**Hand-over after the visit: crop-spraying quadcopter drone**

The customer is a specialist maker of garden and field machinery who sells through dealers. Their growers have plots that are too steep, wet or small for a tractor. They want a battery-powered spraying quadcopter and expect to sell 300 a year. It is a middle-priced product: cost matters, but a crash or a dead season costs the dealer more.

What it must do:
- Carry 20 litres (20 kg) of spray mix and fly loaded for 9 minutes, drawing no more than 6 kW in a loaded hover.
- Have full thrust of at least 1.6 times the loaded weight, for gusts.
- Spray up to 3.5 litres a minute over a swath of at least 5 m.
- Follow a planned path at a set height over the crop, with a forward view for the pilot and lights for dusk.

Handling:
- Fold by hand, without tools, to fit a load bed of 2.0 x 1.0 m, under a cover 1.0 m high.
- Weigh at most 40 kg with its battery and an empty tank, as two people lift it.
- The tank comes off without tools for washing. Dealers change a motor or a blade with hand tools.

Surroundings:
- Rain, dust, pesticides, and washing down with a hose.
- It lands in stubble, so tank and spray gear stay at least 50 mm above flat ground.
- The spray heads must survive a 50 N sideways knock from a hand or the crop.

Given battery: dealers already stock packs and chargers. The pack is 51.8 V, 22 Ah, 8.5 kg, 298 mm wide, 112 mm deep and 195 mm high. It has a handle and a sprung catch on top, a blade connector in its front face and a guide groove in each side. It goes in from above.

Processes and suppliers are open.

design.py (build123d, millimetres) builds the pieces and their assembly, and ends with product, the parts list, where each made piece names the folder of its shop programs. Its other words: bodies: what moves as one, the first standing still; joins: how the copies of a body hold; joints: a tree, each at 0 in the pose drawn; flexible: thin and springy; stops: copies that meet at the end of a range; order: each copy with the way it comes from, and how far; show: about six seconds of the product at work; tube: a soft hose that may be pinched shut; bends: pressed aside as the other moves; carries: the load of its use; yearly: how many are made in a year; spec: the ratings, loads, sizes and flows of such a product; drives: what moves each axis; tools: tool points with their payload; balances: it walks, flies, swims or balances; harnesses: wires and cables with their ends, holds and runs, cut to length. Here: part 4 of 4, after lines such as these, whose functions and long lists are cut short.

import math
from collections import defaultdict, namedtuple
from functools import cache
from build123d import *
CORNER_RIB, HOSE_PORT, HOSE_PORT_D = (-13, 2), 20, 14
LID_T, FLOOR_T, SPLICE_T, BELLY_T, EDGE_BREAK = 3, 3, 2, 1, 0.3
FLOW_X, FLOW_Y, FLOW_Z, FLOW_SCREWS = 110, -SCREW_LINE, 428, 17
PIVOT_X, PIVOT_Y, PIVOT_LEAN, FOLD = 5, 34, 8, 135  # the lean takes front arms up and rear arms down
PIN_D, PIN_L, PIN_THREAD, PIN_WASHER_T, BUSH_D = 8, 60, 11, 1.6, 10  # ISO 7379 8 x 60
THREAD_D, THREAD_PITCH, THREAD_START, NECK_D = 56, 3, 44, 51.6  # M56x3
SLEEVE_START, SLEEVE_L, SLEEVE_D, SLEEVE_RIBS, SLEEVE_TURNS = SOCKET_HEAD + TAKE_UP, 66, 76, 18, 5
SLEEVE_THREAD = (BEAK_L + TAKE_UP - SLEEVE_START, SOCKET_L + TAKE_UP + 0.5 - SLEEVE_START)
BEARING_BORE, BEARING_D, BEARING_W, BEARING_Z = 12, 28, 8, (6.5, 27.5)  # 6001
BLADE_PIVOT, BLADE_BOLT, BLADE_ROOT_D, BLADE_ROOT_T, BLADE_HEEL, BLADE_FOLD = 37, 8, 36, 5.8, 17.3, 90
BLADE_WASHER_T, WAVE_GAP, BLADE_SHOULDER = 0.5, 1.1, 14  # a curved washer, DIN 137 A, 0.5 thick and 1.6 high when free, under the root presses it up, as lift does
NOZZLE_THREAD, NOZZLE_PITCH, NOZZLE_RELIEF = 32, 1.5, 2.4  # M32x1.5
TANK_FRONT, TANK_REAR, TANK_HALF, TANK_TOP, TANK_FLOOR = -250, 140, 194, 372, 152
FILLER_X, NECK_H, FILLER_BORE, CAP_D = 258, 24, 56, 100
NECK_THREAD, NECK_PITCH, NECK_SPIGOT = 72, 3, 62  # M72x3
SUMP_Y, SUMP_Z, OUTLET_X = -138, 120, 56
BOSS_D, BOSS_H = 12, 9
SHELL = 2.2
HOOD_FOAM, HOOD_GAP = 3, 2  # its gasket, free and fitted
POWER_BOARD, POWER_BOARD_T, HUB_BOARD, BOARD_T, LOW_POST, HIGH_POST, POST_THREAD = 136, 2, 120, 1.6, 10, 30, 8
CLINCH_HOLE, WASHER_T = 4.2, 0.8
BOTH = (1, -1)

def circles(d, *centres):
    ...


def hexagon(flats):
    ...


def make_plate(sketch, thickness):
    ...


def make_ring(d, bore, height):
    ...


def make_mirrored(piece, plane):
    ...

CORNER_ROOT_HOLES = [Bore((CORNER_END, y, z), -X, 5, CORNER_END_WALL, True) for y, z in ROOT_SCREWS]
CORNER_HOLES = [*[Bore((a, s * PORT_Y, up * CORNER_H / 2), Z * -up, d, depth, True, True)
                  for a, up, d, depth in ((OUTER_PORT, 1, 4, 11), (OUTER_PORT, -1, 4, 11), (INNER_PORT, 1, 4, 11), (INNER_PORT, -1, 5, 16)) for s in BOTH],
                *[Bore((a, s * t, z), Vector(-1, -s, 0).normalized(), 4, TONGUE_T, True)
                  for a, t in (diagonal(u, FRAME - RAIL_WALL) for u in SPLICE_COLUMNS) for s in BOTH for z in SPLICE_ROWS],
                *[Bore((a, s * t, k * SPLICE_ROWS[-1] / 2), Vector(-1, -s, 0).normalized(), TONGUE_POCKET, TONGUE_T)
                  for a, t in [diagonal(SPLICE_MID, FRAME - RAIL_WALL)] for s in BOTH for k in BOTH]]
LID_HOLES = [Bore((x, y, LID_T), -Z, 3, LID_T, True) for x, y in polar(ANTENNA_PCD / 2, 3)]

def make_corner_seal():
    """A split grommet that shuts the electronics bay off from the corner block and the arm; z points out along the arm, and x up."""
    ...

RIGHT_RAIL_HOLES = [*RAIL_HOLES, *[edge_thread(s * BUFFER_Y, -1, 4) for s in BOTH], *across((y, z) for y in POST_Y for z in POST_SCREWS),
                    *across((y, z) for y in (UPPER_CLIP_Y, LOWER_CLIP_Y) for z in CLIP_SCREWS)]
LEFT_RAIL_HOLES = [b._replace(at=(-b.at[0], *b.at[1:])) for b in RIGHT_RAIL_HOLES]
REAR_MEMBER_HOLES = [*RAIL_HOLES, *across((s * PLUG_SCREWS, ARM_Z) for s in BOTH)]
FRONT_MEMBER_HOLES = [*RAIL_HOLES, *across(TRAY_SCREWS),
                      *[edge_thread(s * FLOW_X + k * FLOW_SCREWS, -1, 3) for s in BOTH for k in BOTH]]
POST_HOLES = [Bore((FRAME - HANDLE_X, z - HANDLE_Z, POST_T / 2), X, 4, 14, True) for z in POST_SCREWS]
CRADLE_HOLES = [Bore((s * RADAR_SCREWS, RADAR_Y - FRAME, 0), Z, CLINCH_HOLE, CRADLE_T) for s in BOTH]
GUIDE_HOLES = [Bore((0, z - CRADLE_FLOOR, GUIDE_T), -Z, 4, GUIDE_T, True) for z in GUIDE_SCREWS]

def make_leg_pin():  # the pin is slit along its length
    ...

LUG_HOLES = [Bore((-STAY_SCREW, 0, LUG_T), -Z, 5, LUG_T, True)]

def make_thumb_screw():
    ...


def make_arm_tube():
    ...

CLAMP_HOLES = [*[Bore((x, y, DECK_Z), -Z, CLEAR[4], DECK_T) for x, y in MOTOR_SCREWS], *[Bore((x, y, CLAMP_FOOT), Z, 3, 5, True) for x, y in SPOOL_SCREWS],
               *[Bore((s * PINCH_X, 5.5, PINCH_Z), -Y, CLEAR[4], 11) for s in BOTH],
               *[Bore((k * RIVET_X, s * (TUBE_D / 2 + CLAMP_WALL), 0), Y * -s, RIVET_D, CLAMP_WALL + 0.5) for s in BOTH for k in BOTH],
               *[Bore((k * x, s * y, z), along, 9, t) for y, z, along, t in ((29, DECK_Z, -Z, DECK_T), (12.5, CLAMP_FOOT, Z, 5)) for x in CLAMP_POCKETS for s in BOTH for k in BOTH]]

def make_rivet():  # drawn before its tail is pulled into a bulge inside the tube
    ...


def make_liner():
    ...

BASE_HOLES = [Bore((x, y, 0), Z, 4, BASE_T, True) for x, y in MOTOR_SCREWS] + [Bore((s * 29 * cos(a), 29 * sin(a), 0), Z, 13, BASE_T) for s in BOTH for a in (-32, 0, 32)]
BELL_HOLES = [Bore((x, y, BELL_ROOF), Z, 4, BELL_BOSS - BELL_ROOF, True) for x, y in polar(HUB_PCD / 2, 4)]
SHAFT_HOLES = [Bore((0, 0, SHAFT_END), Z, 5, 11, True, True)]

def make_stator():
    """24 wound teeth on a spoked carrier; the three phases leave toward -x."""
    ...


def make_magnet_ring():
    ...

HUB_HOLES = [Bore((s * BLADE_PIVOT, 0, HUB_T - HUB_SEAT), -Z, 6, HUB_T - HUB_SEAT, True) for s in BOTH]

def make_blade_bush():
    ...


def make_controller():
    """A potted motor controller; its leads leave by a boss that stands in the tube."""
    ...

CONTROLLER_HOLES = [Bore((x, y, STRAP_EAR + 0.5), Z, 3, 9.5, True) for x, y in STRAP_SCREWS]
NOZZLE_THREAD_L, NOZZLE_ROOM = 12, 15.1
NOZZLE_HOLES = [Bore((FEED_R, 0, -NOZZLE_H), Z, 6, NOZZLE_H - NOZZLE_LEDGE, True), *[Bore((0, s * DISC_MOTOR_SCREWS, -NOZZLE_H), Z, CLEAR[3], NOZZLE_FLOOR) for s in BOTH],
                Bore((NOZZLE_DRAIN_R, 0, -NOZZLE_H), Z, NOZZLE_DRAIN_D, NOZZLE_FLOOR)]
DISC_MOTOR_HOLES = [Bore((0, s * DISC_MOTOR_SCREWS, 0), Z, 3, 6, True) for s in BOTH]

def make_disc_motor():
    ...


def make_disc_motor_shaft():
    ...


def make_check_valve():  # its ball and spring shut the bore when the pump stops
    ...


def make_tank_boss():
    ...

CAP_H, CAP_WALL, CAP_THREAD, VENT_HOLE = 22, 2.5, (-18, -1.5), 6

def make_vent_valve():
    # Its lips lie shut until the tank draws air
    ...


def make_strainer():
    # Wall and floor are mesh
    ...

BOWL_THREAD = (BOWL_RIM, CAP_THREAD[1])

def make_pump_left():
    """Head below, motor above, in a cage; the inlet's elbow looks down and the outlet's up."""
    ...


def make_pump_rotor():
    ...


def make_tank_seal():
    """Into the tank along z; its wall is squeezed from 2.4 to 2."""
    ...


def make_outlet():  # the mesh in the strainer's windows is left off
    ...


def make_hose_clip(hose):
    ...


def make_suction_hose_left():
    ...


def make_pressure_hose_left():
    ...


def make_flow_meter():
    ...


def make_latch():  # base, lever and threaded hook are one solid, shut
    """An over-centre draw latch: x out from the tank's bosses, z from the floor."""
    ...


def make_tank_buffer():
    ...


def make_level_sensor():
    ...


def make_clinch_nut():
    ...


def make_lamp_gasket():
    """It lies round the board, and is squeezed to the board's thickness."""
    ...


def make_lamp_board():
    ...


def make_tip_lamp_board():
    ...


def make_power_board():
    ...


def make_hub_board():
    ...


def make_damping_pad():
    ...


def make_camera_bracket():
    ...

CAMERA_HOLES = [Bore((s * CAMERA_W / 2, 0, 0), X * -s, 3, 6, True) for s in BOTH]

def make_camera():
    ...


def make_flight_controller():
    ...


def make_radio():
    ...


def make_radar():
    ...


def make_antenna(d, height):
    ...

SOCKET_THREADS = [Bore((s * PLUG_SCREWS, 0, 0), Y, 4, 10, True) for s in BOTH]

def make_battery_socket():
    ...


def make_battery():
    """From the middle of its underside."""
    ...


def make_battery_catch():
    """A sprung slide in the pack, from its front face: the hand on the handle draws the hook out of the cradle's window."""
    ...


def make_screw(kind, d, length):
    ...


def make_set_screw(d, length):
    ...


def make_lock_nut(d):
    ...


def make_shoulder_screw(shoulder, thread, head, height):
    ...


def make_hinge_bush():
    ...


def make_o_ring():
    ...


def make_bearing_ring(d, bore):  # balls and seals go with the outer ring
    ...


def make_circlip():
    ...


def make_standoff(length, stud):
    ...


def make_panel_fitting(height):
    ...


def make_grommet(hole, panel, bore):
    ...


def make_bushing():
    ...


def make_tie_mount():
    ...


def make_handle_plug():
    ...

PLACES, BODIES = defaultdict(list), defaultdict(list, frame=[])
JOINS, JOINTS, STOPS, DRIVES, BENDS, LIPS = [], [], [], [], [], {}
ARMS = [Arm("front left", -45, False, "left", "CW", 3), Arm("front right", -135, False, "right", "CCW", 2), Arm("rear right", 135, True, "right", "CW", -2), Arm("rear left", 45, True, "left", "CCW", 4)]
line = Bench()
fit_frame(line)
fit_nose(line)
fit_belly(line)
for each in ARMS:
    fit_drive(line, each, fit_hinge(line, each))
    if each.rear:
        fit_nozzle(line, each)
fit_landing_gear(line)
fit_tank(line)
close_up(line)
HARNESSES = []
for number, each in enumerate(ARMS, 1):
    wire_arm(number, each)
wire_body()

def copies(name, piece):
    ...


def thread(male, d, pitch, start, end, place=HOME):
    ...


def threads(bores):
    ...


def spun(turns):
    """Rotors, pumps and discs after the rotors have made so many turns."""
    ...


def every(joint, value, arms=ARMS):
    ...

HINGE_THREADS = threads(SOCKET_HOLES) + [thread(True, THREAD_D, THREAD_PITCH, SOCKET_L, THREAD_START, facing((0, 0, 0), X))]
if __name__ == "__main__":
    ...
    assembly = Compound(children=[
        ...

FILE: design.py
        *copies("Lamp gasket", make_lamp_gasket()),  # Lamp gasket
        *copies("Camera bracket", make_camera_bracket()),  # Camera bracket
        *copies("Damping pad", make_damping_pad()),  # Damping pad
        *copies("Lamp board", make_lamp_board()),  # Lamp board
        *copies("Power board", make_power_board()),  # Power board
        *copies("Hub board", make_hub_board()),  # Hub board
        *copies("Tip lamp board", make_tip_lamp_board()),  # Tip lamp board
        *copies("Arm tube", make_arm_tube()),  # Arm tube
        *copies("Stator", make_stator()),  # Stator
        *copies("Magnet ring", make_magnet_ring()),  # Magnet ring
        *copies("Bearing outer ring", make_bearing_ring(BEARING_D, 17.7)),  # Bearing outer ring
        *copies("Bearing inner ring", make_bearing_ring(17.1, BEARING_BORE)),  # Bearing inner ring
        *copies("Circlip", make_circlip()),  # Circlip
        *copies("Motor controller", make_controller()),  # Motor controller
        *copies("Hinge pin", make_shoulder_screw(PIN_L, PIN_THREAD, 13, 5.5)),  # Hinge pin
        *copies("Hinge bush", make_hinge_bush()),  # Hinge bush
        *copies("Sleeve O-ring", make_o_ring()),  # Sleeve O-ring
        *copies("Blade bolt, thread lock", make_shoulder_screw(BLADE_SHOULDER, 7, 16, 4)),  # Blade bolt, thread lock
        *copies("Blade washer", make_ring(22, BLADE_BOLT + 0.2, BLADE_WASHER_T)),  # Blade washer
        *copies("Blade bush", make_blade_bush()),  # Blade bush
        *copies("Wave washer", make_ring(16, 8.4, 0.5)),  # Wave washer
        *copies("Washer M4", make_ring(9, 4.3, WASHER_T)),  # Washer M4
        *copies("Washer M6", make_ring(12, 6.4, PIN_WASHER_T)),  # Washer M6
        *copies("Sealing washer", make_ring(7, 3.2, 0.5)),  # Sealing washer
        *copies("Cover spacer", make_ring(7, 3.2, HOOD_GAP)),  # Cover spacer
        *copies("Leg pin", make_leg_pin()),  # Leg pin
        *copies("Stay screw, nylon patch", make_thumb_screw()),  # Stay screw, nylon patch
        *copies("Clamp rivet", make_rivet()),  # Clamp rivet
        *copies("Cable liner", make_liner()),  # Cable liner
        *copies("Tank seal", make_tank_seal()),  # Tank seal
        *copies("Vent valve", make_vent_valve()),  # Vent valve
        *copies("Suction hose clip", make_hose_clip(10)),  # Suction hose clip
        *copies("Pressure hose clip", make_hose_clip(8)),  # Pressure hose clip
        *copies("Shaft washer", make_ring(15, 5.3, 1.2)),  # Shaft washer
        *copies("Disc motor", make_disc_motor()),  # Disc motor
        *copies("Disc motor shaft", make_disc_motor_shaft()),  # Disc motor shaft
        *copies("Check valve", make_check_valve()),  # Check valve
        *copies("Pump left", make_pump_left()),  # Pump left
        *copies("Pump right", make_mirrored(make_pump_left(), Plane.YZ)),  # Pump right
        *copies("Pump rotor", make_pump_rotor()),  # Pump rotor
        *copies("Suction hose left", make_suction_hose_left()),  # Suction hose left
        *copies("Suction hose right", make_mirrored(make_suction_hose_left(), Plane.YZ)),  # Suction hose right
        *copies("Pressure hose left", make_pressure_hose_left()),  # Pressure hose left
        *copies("Pressure hose right", make_mirrored(make_pressure_hose_left(), Plane.YZ)),  # Pressure hose right
        *copies("Tank outlet", make_outlet()),  # Tank outlet
        *copies("Flow meter", make_flow_meter()),  # Flow meter
        *copies("Level sensor", make_level_sensor()),  # Level sensor
        *copies("Filler strainer", make_strainer()),  # Filler strainer
        *copies("Tank boss", make_tank_boss()),  # Tank boss
        *copies("Tank latch", make_latch()),  # Tank latch
        *copies("Tank buffer", make_tank_buffer()),  # Tank buffer
        *copies("Battery", make_battery()),  # Battery
        *copies("Battery catch", make_battery_catch()),  # Battery catch
        *copies("Battery socket", make_battery_socket()),  # Battery socket
        *copies("Flight controller", make_flight_controller()),  # Flight controller
        *copies("Radio link", make_radio()),  # Radio link
        *copies("Terrain radar", make_radar()),  # Terrain radar
        *copies("Camera", make_camera()),  # Camera
        *copies("RTK antenna", make_antenna(21, 48)),  # RTK antenna
        *copies("Radio antenna", make_antenna(12, 62)),  # Radio antenna
        *copies("Low standoff", make_standoff(LOW_POST, True)),  # Low standoff
        *copies("High standoff", make_standoff(HIGH_POST, False)),  # High standoff
        *copies("Panel socket", make_panel_fitting(8)),  # Panel socket
        *copies("Breather", make_panel_fitting(4)),  # Breather
        *copies("Panel nut, thread lock", make_plate(hexagon(11) - circles(8), 2.5)),  # Panel nut, thread lock
        *copies("Corner seal", make_corner_seal()),  # Corner seal
        *copies("Hose grommet", make_grommet(HOSE_PORT_D, FLOOR_T, 9)),  # Hose grommet
        *copies("Tray grommet", make_grommet(18, SHELL, 3.6)),  # Tray grommet
        *copies("Tie mount", make_tie_mount()),  # Tie mount
        *copies("Cable bushing", make_bushing()),  # Cable bushing
        *copies("Handle plug", make_handle_plug()),  # Handle plug
        *copies("Clinch nut", make_clinch_nut()),  # Clinch nut
        *copies("Screw M3x6, nylon patch", make_screw("ISO7380", 3, 6)),  # Screw M3x6, nylon patch
        *copies("Screw M3x8, nylon patch", make_screw("ISO7380", 3, 8)),  # Screw M3x8, nylon patch
        *copies("Screw M3x10, nylon patch", make_screw("ISO7380", 3, 10)),  # Screw M3x10, nylon patch
        *copies("Screw M3x16", make_screw("ISO7380", 3, 16)),  # Screw M3x16
        *copies("Screw M4x8, nylon patch", make_screw("ISO7380", 4, 8)),  # Screw M4x8, nylon patch
        *copies("Screw M4x12, nylon patch", make_screw("ISO7380", 4, 12)),  # Screw M4x12, nylon patch
        *copies("Screw M4x20, nylon patch", make_screw("ISO7380", 4, 20)),  # Screw M4x20, nylon patch
        *copies("Root screw, thread lock", make_screw("ISO4762", 5, 16)),  # Root screw, thread lock
        *copies("Leg screw, thread lock", make_screw("ISO4762", 5, 40)),  # Leg screw, thread lock
        *copies("Pinch screw", make_screw("ISO4762", 4, 20)),  # Pinch screw
        *copies("Motor screw, thread lock", make_screw("ISO4762", 4, 10)),  # Motor screw, thread lock
        *copies("Hub screw, thread lock", make_screw("ISO7380", 4, 25)),  # Hub screw, thread lock
        *copies("Shaft screw, thread lock", make_screw("ISO7380", 5, 10)),  # Shaft screw, thread lock
        *copies("Cover screw", make_screw("TAPPING", 2.9, 9.5)),  # Cover screw
        *copies("Tube screw, thread lock", make_set_screw(4, 8)),  # Tube screw, thread lock
        *copies("Lock nut M3", make_lock_nut(3)),  # Lock nut M3
        *copies("Lock nut M4", make_lock_nut(4)),  # Lock nut M4
        *copies("Lock nut M6", make_lock_nut(6)),  # Lock nut M6
    ])

product = {
    "name": "Agricultural spraying quadcopter drone",
    "yearly": 300,
    "pieces": {
        "Corner block": {"folder": "corner_block", "material": "aluminium 6061-T6", "finish": "#1b1c1e anodised aluminium", "threads": threads(CORNER_ROOT_HOLES + CORNER_HOLES)},
        "Corner lid": {"folder": "corner_lid", "material": "aluminium 5052-H32", "finish": "#1b1c1e anodised aluminium", "threads": threads(LID_HOLES)},
        "Corner floor": {"folder": "corner_floor", "material": "aluminium 5052-H32", "finish": "#1b1c1e anodised aluminium"},
        "Side rail left": {"folder": "side_rail_left", "material": "aluminium 6061-T6", "finish": "#1b1c1e anodised aluminium", "threads": threads(LEFT_RAIL_HOLES)},
        "Side rail right": {"folder": "side_rail_right", "material": "aluminium 6061-T6", "finish": "#1b1c1e anodised aluminium", "threads": threads(RIGHT_RAIL_HOLES)},
        "Front member": {"folder": "front_member", "material": "aluminium 6061-T6", "finish": "#1b1c1e anodised aluminium", "threads": threads(FRONT_MEMBER_HOLES)},
        "Rear member": {"folder": "rear_member", "material": "aluminium 6061-T6", "finish": "#1b1c1e anodised aluminium", "threads": threads(REAR_MEMBER_HOLES)},
        "Splice plate": {"folder": "splice_plate", "material": "aluminium 5052-H32", "finish": "#1b1c1e anodised aluminium"},
        "Latch keeper": {"folder": "latch_keeper", "material": "aluminium 5052-H32", "finish": "aluminium"},
        "Belly plate": {"folder": "belly_plate", "material": "aluminium 5052-H32", "finish": "#1b1c1e anodised aluminium"},
        "Deck plate": {"folder": "deck_plate", "material": "aluminium 5052-H32", "finish": "#1b1c1e anodised aluminium"},
        "Handle post": {"folder": "handle_post", "material": "aluminium 6061-T6", "finish": "#1b1c1e paint", "threads": threads(POST_HOLES)},
        "Handle bar": {"folder": "handle_bar", "material": "aluminium 6061-T6", "finish": "#1b1c1e paint"},
        "Upper clip left": {"folder": "upper_clip", "material": "PA6", "finish": "#202124 plastic"},
        "Upper clip right": {"folder": "upper_clip", "material": "PA6", "finish": "#202124 plastic"},
        "Lower clip left": {"folder": "lower_clip", "material": "PA6", "finish": "#202124 plastic"},
        "Lower clip right": {"folder": "lower_clip", "material": "PA6", "finish": "#202124 plastic"},
        "Clip lip": {"folder": "clip_lip", "material": "rubber EPDM", "finish": "black rubber"},
        "Battery cradle": {"folder": "battery_cradle", "material": "aluminium 5052-H32", "finish": "#1b1c1e anodised aluminium", "threads": threads(CRADLE_HOLES)},
        "Battery guide": {"folder": "battery_guide", "material": "aluminium 6061-T6", "finish": "#1b1c1e anodised aluminium", "threads": threads(GUIDE_HOLES)},
        "Leg socket": {"folder": "leg_socket", "material": "aluminium 6061-T6", "finish": "#1b1c1e anodised aluminium"},
        "Landing frame": {"folder": "landing_frame", "material": "aluminium 6061-T6", "finish": "#34363a paint"},
        "Stay": {"folder": "stay", "material": "aluminium 6061-T6", "finish": "#34363a paint"},
        "Stay lug": {"folder": "stay_lug", "material": "aluminium 6061-T6", "finish": "#34363a paint", "threads": threads(LUG_HOLES)},
        "Foot": {"folder": "foot", "material": "rubber EPDM", "finish": "black rubber"},
        "Tank saddle": {"folder": "tank_saddle", "material": "acetal (POM)", "finish": "#202124 plastic"},
        "Hinge root left": {"folder": "hinge_root_left", "material": "aluminium 7075-T6", "finish": "#1b1c1e anodised aluminium"},
        "Hinge root right": {"folder": "hinge_root_right", "material": "aluminium 7075-T6", "finish": "#1b1c1e anodised aluminium"},
        "Hinge socket left": {"folder": "hinge_socket_left", "material": "aluminium 6061-T6", "finish": "#1b1c1e anodised aluminium", "threads": HINGE_THREADS},
        "Hinge socket right": {"folder": "hinge_socket_right", "material": "aluminium 6061-T6", "finish": "#1b1c1e anodised aluminium", "threads": HINGE_THREADS},
        "Lock sleeve": {"folder": "lock_sleeve", "material": "PA6-GF30", "finish": "#55585d plastic", "threads": [thread(False, THREAD_D, THREAD_PITCH, *SLEEVE_THREAD)]},
        "Motor clamp": {"folder": "motor_clamp", "material": "aluminium 6061-T6", "finish": "#2b2c2f anodised aluminium", "threads": threads(CLAMP_HOLES)},
        "End cap": {"folder": "end_cap", "material": "PC", "finish": "clear"},
        "Controller strap": {"folder": "controller_strap", "material": "aluminium 6063-T6", "finish": "#2b2c2f anodised aluminium"},
        "Motor base": {"folder": "motor_base", "material": "aluminium 6061-T6", "finish": "#1b1c1e anodised aluminium", "threads": threads(BASE_HOLES)},
        "Motor bell": {"folder": "motor_bell", "material": "aluminium 6061-T6", "finish": "#1b1c1e anodised aluminium", "threads": threads(BELL_HOLES)},
        "Motor shaft": {"folder": "motor_shaft", "material": "stainless steel 420", "finish": "stainless steel", "threads": threads(SHAFT_HOLES)},
        "Bearing spacer": {"folder": "bearing_spacer", "material": "aluminium 6061-T6", "finish": "aluminium"},
        "Blade hub": {"folder": "blade_hub", "material": "aluminium 7075-T6", "finish": "#1b1c1e anodised aluminium", "threads": threads(HUB_HOLES)},
        "Hub plate": {"folder": "hub_plate", "material": "aluminium 7075-T6", "finish": "#1b1c1e anodised aluminium"},
        "Blade CW": {"folder": "blade_cw", "material": "PA6-CF30", "finish": "#3a3c40 plastic"},
        "Blade CCW": {"folder": "blade_ccw", "material": "PA6-CF30", "finish": "#3a3c40 plastic"},
        "Stalk mount": {"folder": "stalk_mount", "material": "aluminium 6061-T6", "finish": "#1b1c1e anodised aluminium"},
        "Nozzle stalk": {"folder": "nozzle_stalk", "material": "aluminium 6061-T6", "finish": "#1b1c1e anodised aluminium"},
        "Nozzle cap": {"folder": "nozzle_cap", "material": "aluminium 6061-T6", "finish": "#1b1c1e anodised aluminium", "threads": [thread(True, NOZZLE_THREAD, NOZZLE_PITCH, -10, -NOZZLE_RELIEF)]},
        "Nozzle seal": {"folder": "nozzle_seal", "material": "silicone", "finish": "#d8b030 rubber"},
        "Nozzle housing": {"folder": "nozzle_housing", "material": "aluminium 6061-T6", "finish": "#1b1c1e anodised aluminium", "threads": threads(NOZZLE_HOLES) + [thread(False, NOZZLE_THREAD, NOZZLE_PITCH, 0, -NOZZLE_THREAD_L)]},
        "Spray disc": {"folder": "spray_disc", "material": "acetal (POM)", "finish": "#202124 plastic"},
        "Tank": {"folder": "tank", "material": "HDPE", "finish": "#dededd plastic"},
        "Filler neck": {"folder": "filler_neck", "material": "HDPE", "finish": "#dededd plastic", "threads": [thread(True, NECK_THREAD, NECK_PITCH, NECK_H, 0)]},
        "Filler cap": {"folder": "filler_cap", "material": "PP", "finish": "#202124 plastic", "threads": [thread(False, NECK_THREAD, NECK_PITCH, *CAP_THREAD)]},
        "Cap gasket": {"folder": "cap_gasket", "material": "rubber FKM", "finish": "black rubber"},
        "Sump bowl": {"folder": "sump_bowl", "material": "PP", "finish": "#202124 plastic", "threads": [thread(False, NECK_THREAD, NECK_PITCH, *BOWL_THREAD)]},
        "Sump gasket": {"folder": "cap_gasket", "material": "rubber FKM", "finish": "black rubber"},
        "Nose tray": {"folder": "nose_tray", "material": "ASA", "finish": "#4a4c50 plastic"},
        "Nose cover": {"folder": "nose_cover", "material": "ASA", "finish": "#12b8f5 plastic"},
        "Nose gasket": {"folder": "nose_gasket", "material": "rubber EPDM", "finish": "black rubber"},
        "Centre cover": {"folder": "centre_cover", "material": "ASA", "finish": "#3a3c40 plastic"},
        "Cover gasket": {"folder": "cover_gasket", "material": "foam", "finish": "black foam"},
        "Lamp lens": {"folder": "lamp_lens", "material": "PC", "finish": "clear"},
        "Lamp gasket": {"folder": "lamp_gasket", "material": "rubber EPDM", "finish": "black rubber"},
        "Camera bracket": {"folder": "camera_bracket", "material": "aluminium 5052-H32", "finish": "#1b1c1e anodised aluminium"},
        "Damping pad": {"folder": "damping_pad", "material": "foam", "finish": "grey foam"},
        "Lamp board": {"folder": "lamp_board", "material": "FR4", "finish": "white plastic"},
        "Power board": {"folder": "power_board", "material": "FR4", "finish": "black plastic"},
        "Hub board": {"folder": "hub_board", "material": "FR4", "finish": "green plastic"},
        "Tip lamp board": {"folder": "tip_lamp_board", "material": "FR4", "finish": "white plastic"},
        "Arm tube": {"bought": "woven carbon fibre tube 45 x 41, cut and drilled", "finish": "#2d2c2a plastic", "material": "carbon fibre", "grams": 250},
        "Stator": {"bought": "frameless brushless outrunner motor 9626, 24 slots 28 poles, 100 rpm/V, 52 V 4900 W", "finish": "copper", "material": "steel", "grams": 670},
        "Magnet ring": {"bought": "frameless brushless outrunner motor 9626, 24 slots 28 poles, 100 rpm/V, 52 V 4900 W", "finish": "#1b1c1e anodised aluminium", "material": "steel", "grams": 340},
        "Bearing outer ring": {"bought": "BEARING 6001"},
        "Bearing inner ring": {"bought": "BEARING 6001"},
        "Circlip": {"bought": "internal circlip DIN 472 28 x 1.2", "finish": "stainless steel", "material": "stainless spring steel 301", "grams": 1.8, "flexible": True},
        "Motor controller": {"bought": "potted sensorless motor controller 14S 120 A with nozzle output, IP67", "finish": "#2b2c2f paint", "material": "aluminium", "grams": 240, "threads": threads(CONTROLLER_HOLES)},
        "Hinge pin": {"bought": "stainless shoulder screw ISO 7379 8 x 60, M6", "finish": "stainless steel", "material": "stainless steel 304", "grams": 30, "threads": [thread(True, 6, 1, -PIN_L, -PIN_L - PIN_THREAD)]},
        "Hinge bush": {"bought": "flanged plain bush 8 x 10 x 9.5, PTFE-lined", "finish": "bronze", "material": "bronze", "grams": 3},
        "Sleeve O-ring": {"bought": "ORING 45x2"},
        "Blade bolt, thread lock": {"bought": "stainless propeller bolt, shoulder 8 x 14, M6 x 7, wide head", "finish": "stainless steel", "material": "stainless steel 304", "grams": 13, "threads": [thread(True, 6, 1, -BLADE_SHOULDER, -BLADE_SHOULDER - 7)]},
        "Blade washer": {"bought": "PTFE-faced steel thrust washer 8.2 x 22 x 0.5", "finish": "#3a3c40 plastic", "material": "stainless steel 304", "grams": 1.1},
        "Blade bush": {"bought": "knurled stainless bush 8 x 14 x 5.6", "finish": "stainless steel", "material": "stainless steel 303", "grams": 4.6},
        "Wave washer": {"bought": "DIN137 M8", "finish": "stainless steel"},
        "Washer M4": {"bought": "ISO7089 M4", "finish": "stainless steel"},
        "Washer M6": {"bought": "ISO7089 M6", "finish": "stainless steel"},
        "Sealing washer": {"bought": "NYLON M3"},
        "Cover spacer": {"bought": "nylon spacer 3.2 x 7 x 2", "finish": "#202124 plastic", "material": "PA6", "grams": 0.1},
        "Leg pin": {"bought": "spring pin ISO 8752 6 x 36", "finish": "stainless steel", "material": "stainless spring steel 301", "grams": 4.9},
        "Stay screw, nylon patch": {"bought": "knurled thumb screw M5 x 18", "finish": "blackened steel", "material": "stainless steel 303", "grams": 13, "threads": [thread(True, 5, 0.8, 0, -18)]},
        "Clamp rivet": {"bought": "sealed blind rivet ISO 16585 3.2 x 8", "finish": "blackened steel", "material": "stainless steel 304", "grams": 0.5},
        "Cable liner": {"bought": "rubber sleeve grommet for a 9 hole", "finish": "black rubber", "material": "rubber EPDM", "grams": 0.7},
        "Tank seal": {"bought": "FKM top-hat grommet 12 x 16", "finish": "black rubber", "material": "rubber FKM", "grams": 1.5},
        "Vent valve": {"bought": "FKM duckbill vent valve for a 6 hole", "finish": "black rubber", "material": "rubber FKM", "grams": 0.4},
        "Suction hose clip": {"bought": "ear clip for a 10 hose", "finish": "stainless steel", "material": "stainless steel 304", "grams": 1, "flexible": True},
        "Pressure hose clip": {"bought": "ear clip for an 8 hose", "finish": "stainless steel", "material": "stainless steel 304", "grams": 0.8, "flexible": True},
        "Shaft washer": {"bought": "washer ISO 7093 5.3 x 15 x 1.2", "finish": "stainless steel", "material": "stainless steel 304", "grams": 1.5},
        "Disc motor": {"bought": "sealed sensorless brushless motor 2824, 52 V 60 W", "finish": "#1b1c1e anodised aluminium", "material": "aluminium", "grams": 58, "threads": threads(DISC_MOTOR_HOLES)},
        "Disc motor shaft": {"bought": "sealed sensorless brushless motor 2824, 52 V 60 W", "finish": "stainless steel", "material": "stainless steel 304", "grams": 5.5, "threads": [thread(True, 4, 0.7, -26, -17)]},
        "Check valve": {"bought": "spring check valve with hose fitting, M6", "finish": "#202124 plastic", "material": "PP", "grams": 4, "threads": [thread(True, 6, 1, 0, -9)]},
        "Pump left": {"bought": "diaphragm pump with brushless motor 52 V 60 W, 5 L/min, 3.5 bar, with controller, IP67", "finish": "#202124 plastic", "material": "PP", "grams": 300},
        "Pump right": {"bought": "diaphragm pump with brushless motor 52 V 60 W, 5 L/min, 3.5 bar, with controller, IP67", "finish": "#202124 plastic", "material": "PP", "grams": 300},
        "Pump rotor": {"bought": "diaphragm pump with brushless motor 52 V 60 W, 5 L/min, 3.5 bar, with controller, IP67", "finish": "#34363a paint", "material": "steel", "grams": 88},
        "Suction hose left": {"bought": "polyether PU hose 10 x 7", "finish": "#b9babb rubber", "material": "TPU", "grams": 9, "tube": 10},
        "Suction hose right": {"bought": "polyether PU hose 10 x 7", "finish": "#b9babb rubber", "material": "TPU", "grams": 9, "tube": 10},
        "Pressure hose left": {"bought": "polyether PU hose 8 x 5.5, 10 bar", "finish": "#b9babb rubber", "material": "TPU", "grams": 11, "tube": 8},
        "Pressure hose right": {"bought": "polyether PU hose 8 x 5.5, 10 bar", "finish": "#b9babb rubber", "material": "TPU", "grams": 11, "tube": 8},
        "Tank outlet": {"bought": "barbed push-in tank fitting 12, with 50 mesh suction strainer and 7 mm hose tail", "finish": "#202124 plastic", "material": "PP", "grams": 7},
        "Flow meter": {"bought": "turbine flow meter 5 V, 0.3 to 6 L/min, with push-in fittings", "finish": "#202124 plastic", "material": "PP", "grams": 35},
        "Level sensor": {"bought": "push-in level switch 5 V", "finish": "#202124 plastic", "material": "PP", "grams": 15},
        "Filler strainer": {"bought": "mesh filler strainer 55 x 40", "finish": "white plastic", "material": "PP", "grams": 8},
        "Tank boss": {"bought": "spin-weld boss 12 x 9 with blind stainless insert M4", "finish": "#dededd plastic", "material": "HDPE", "grams": 2, "threads": [thread(False, 4, 0.7, BOSS_H, 1.5)]},
        "Tank latch": {"bought": "adjustable over-centre draw latch with safety catch, 900 N", "finish": "stainless steel", "material": "stainless steel 304", "grams": 40},
        "Tank buffer": {"bought": "spacer post with rubber foot and M4 stud, 70 long", "finish": "#202124 plastic", "material": "PA6", "grams": 12, "threads": [thread(True, 4, 0.7, 0, 6)]},
        "Battery": {"bought": "smart lithium battery 14S 51.8 V 22 Ah with switch, fuse, protection, thermistor, CAN and sprung catch", "finish": "#c4c5c7 plastic", "material": "PC", "grams": 8500},
        "Battery catch": {"bought": "smart lithium battery 14S 51.8 V 22 Ah with switch, fuse, protection, thermistor, CAN and sprung catch", "finish": "#c4c5c7 plastic", "material": "PA6-GF30", "grams": 25},
        "Battery socket": {"bought": "floating blade battery connector 60 V 300 A with data contacts", "finish": "#202124 plastic", "material": "PA6", "grams": 110, "threads": threads(SOCKET_THREADS)},
        "Flight controller": {"bought": "flight controller 5 V 2 W with IMU, barometer and RTK receiver", "finish": "#1b1c1e anodised aluminium", "material": "aluminium", "grams": 140},
        "Radio link": {"bought": "radio control and video link 12 V 2 W", "finish": "#1b1c1e anodised aluminium", "material": "aluminium", "grams": 50},
        "Terrain radar": {"bought": "terrain radar 24 GHz, 12 V 1.5 W", "finish": "#202124 plastic", "material": "PC", "grams": 80},
        "Camera": {"bought": "FPV camera with two lights, 12 V 2 W", "finish": "#55585d plastic", "material": "PC", "grams": 55, "threads": threads(CAMERA_HOLES)},
        "RTK antenna": {"bought": "helical RTK antenna with flange and lead", "finish": "#202124 plastic", "material": "PC", "grams": 28},
        "Radio antenna": {"bought": "2.4 GHz antenna with flange and lead", "finish": "#202124 plastic", "material": "PC", "grams": 18},
        "Low standoff": {"bought": "nylon standoff M3 x 10 male-female", "finish": "#202124 plastic", "material": "PA6", "grams": 0.4, "threads": [thread(False, 3, 0.5, 0, POST_THREAD), thread(True, 3, 0.5, LOW_POST, LOW_POST + POST_THREAD)]},
        "High standoff": {"bought": "nylon standoff M3 x 30 female-female", "finish": "#202124 plastic", "material": "PA6", "grams": 0.9, "threads": [thread(False, 3, 0.5, 0, POST_THREAD), thread(False, 3, 0.5, HIGH_POST, HIGH_POST - POST_THREAD)]},
        "Panel socket": {"bought": "M8 panel socket with seal and potted leads, IP67", "finish": "#202124 plastic", "material": "PA6", "grams": 4, "threads": [thread(True, 8, 0.5, 0, -9)]},
        "Breather": {"bought": "membrane vent M8 with seal, IP67", "finish": "#202124 plastic", "material": "PA6", "grams": 1, "threads": [thread(True, 8, 0.5, 0, -9)]},
        "Panel nut, thread lock": {"bought": "panel nut M8 x 0.5", "finish": "stainless steel", "material": "stainless steel 304", "grams": 1, "threads": [thread(False, 8, 0.5, 0, 2.5)]},
        "Corner seal": {"bought": "split two-way cable grommet for a 32 hole, IP65", "finish": "black rubber", "material": "rubber EPDM", "grams": 6},
        "Hose grommet": {"bought": "rubber grommet for a 14 hole", "finish": "black rubber", "material": "rubber EPDM", "grams": 1},
        "Tray grommet": {"bought": "membrane grommet for an 18 hole and a 3.5 cable", "finish": "black rubber", "material": "rubber EPDM", "grams": 1.5},
        "Tie mount": {"bought": "self-adhesive cable tie mount 20 x 20", "finish": "#202124 plastic", "material": "PA6", "grams": 2},
        "Cable bushing": {"bought": "rubber sleeve grommet for a 34 hole, 20 long", "finish": "black rubber", "material": "rubber EPDM", "grams": 6},
        "Handle plug": {"bought": "domed rubber tube plug 18", "finish": "#8d8f92 rubber", "material": "TPE", "grams": 2},
        "Clinch nut": {"bought": "CLINCH M3"},
        "Screw M3x6, nylon patch": {"bought": "ISO7380 M3x6", "finish": "stainless steel"},
        "Screw M3x8, nylon patch": {"bought": "ISO7380 M3x8", "finish": "stainless steel"},
        "Screw M3x10, nylon patch": {"bought": "ISO7380 M3x10", "finish": "stainless steel"},
        "Screw M3x16": {"bought": "ISO7380 M3x16", "finish": "stainless steel"},
        "Screw M4x8, nylon patch": {"bought": "ISO7380 M4x8", "finish": "stainless steel"},
        "Screw M4x12, nylon patch": {"bought": "ISO7380 M4x12", "finish": "stainless steel"},
        "Screw M4x20, nylon patch": {"bought": "ISO7380 M4x20", "finish": "stainless steel"},
        "Root screw, thread lock": {"bought": "ISO4762 M5x16", "finish": "stainless steel"},
        "Leg screw, thread lock": {"bought": "ISO4762 M5x40", "finish": "stainless steel"},
        "Pinch screw": {"bought": "ISO4762 M4x20", "finish": "stainless steel"},
        "Motor screw, thread lock": {"bought": "ISO4762 M4x10", "finish": "stainless steel"},
        "Hub screw, thread lock": {"bought": "ISO7380 M4x25", "finish": "stainless steel"},
        "Shaft screw, thread lock": {"bought": "ISO7380 M5x10", "finish": "stainless steel"},
        "Cover screw": {"bought": "TAPPING 2.9x9.5", "finish": "stainless steel"},
        "Tube screw, thread lock": {"bought": "ISO4026 M4x8", "finish": "stainless steel"},
        "Lock nut M3": {"bought": "ISO10511 M3", "finish": "stainless steel"},
        "Lock nut M4": {"bought": "ISO10511 M4", "finish": "stainless steel"},
        "Lock nut M6": {"bought": "ISO7040 M6", "finish": "stainless steel"},
    },
    "bodies": dict(BODIES),
    "joins": JOINS,
    "joints": JOINTS,
    "stops": STOPS,
    "bends": BENDS,
    "drives": DRIVES,
    "tools": [{"on": "Tank-1", "at": [0, -78, TANK_TOP], "payload_kg": 20}],  # the liquid's centre lies 110 under this point
    "carries": [{"on": ["Tank-1"], "newtons": 200}],
    "balances": True,
    "harnesses": HARNESSES,
    "order": line.steps,
    "show": [
        {"move": spun(1), "light": True, "seconds": 1},
        {"move": spun(6), "seconds": 2.5, "steady": True},
        {"move": every("lock", 360 * SLEEVE_TURNS) | every("blade 1", 5 - BLADE_FOLD) | every("blade 2", BLADE_FOLD - 5), "seconds": 1},
        {"move": every("fold", FOLD, ARMS[:2]), "seconds": 1.2},
        {"move": every("fold", FOLD, ARMS[2:]), "seconds": 1.2},
    ],
    "spec": {"grams": 28000, "volts": 51.8, "watts": 6000, "run_hours": 0.15, "use": "outdoor, vehicle, wet", "rpm": 1950,
             # Each flow goes on through its arm's hose and check valve to a disc
             "flows": [{"of": "water", "in": [s * OUTLET_X, SUMP_Y, SUMP_Z], "out": [s * FLOW_X, FLOW_Y + 22, FLOW_Z], "bore": 3.5} for s in BOTH]},
}
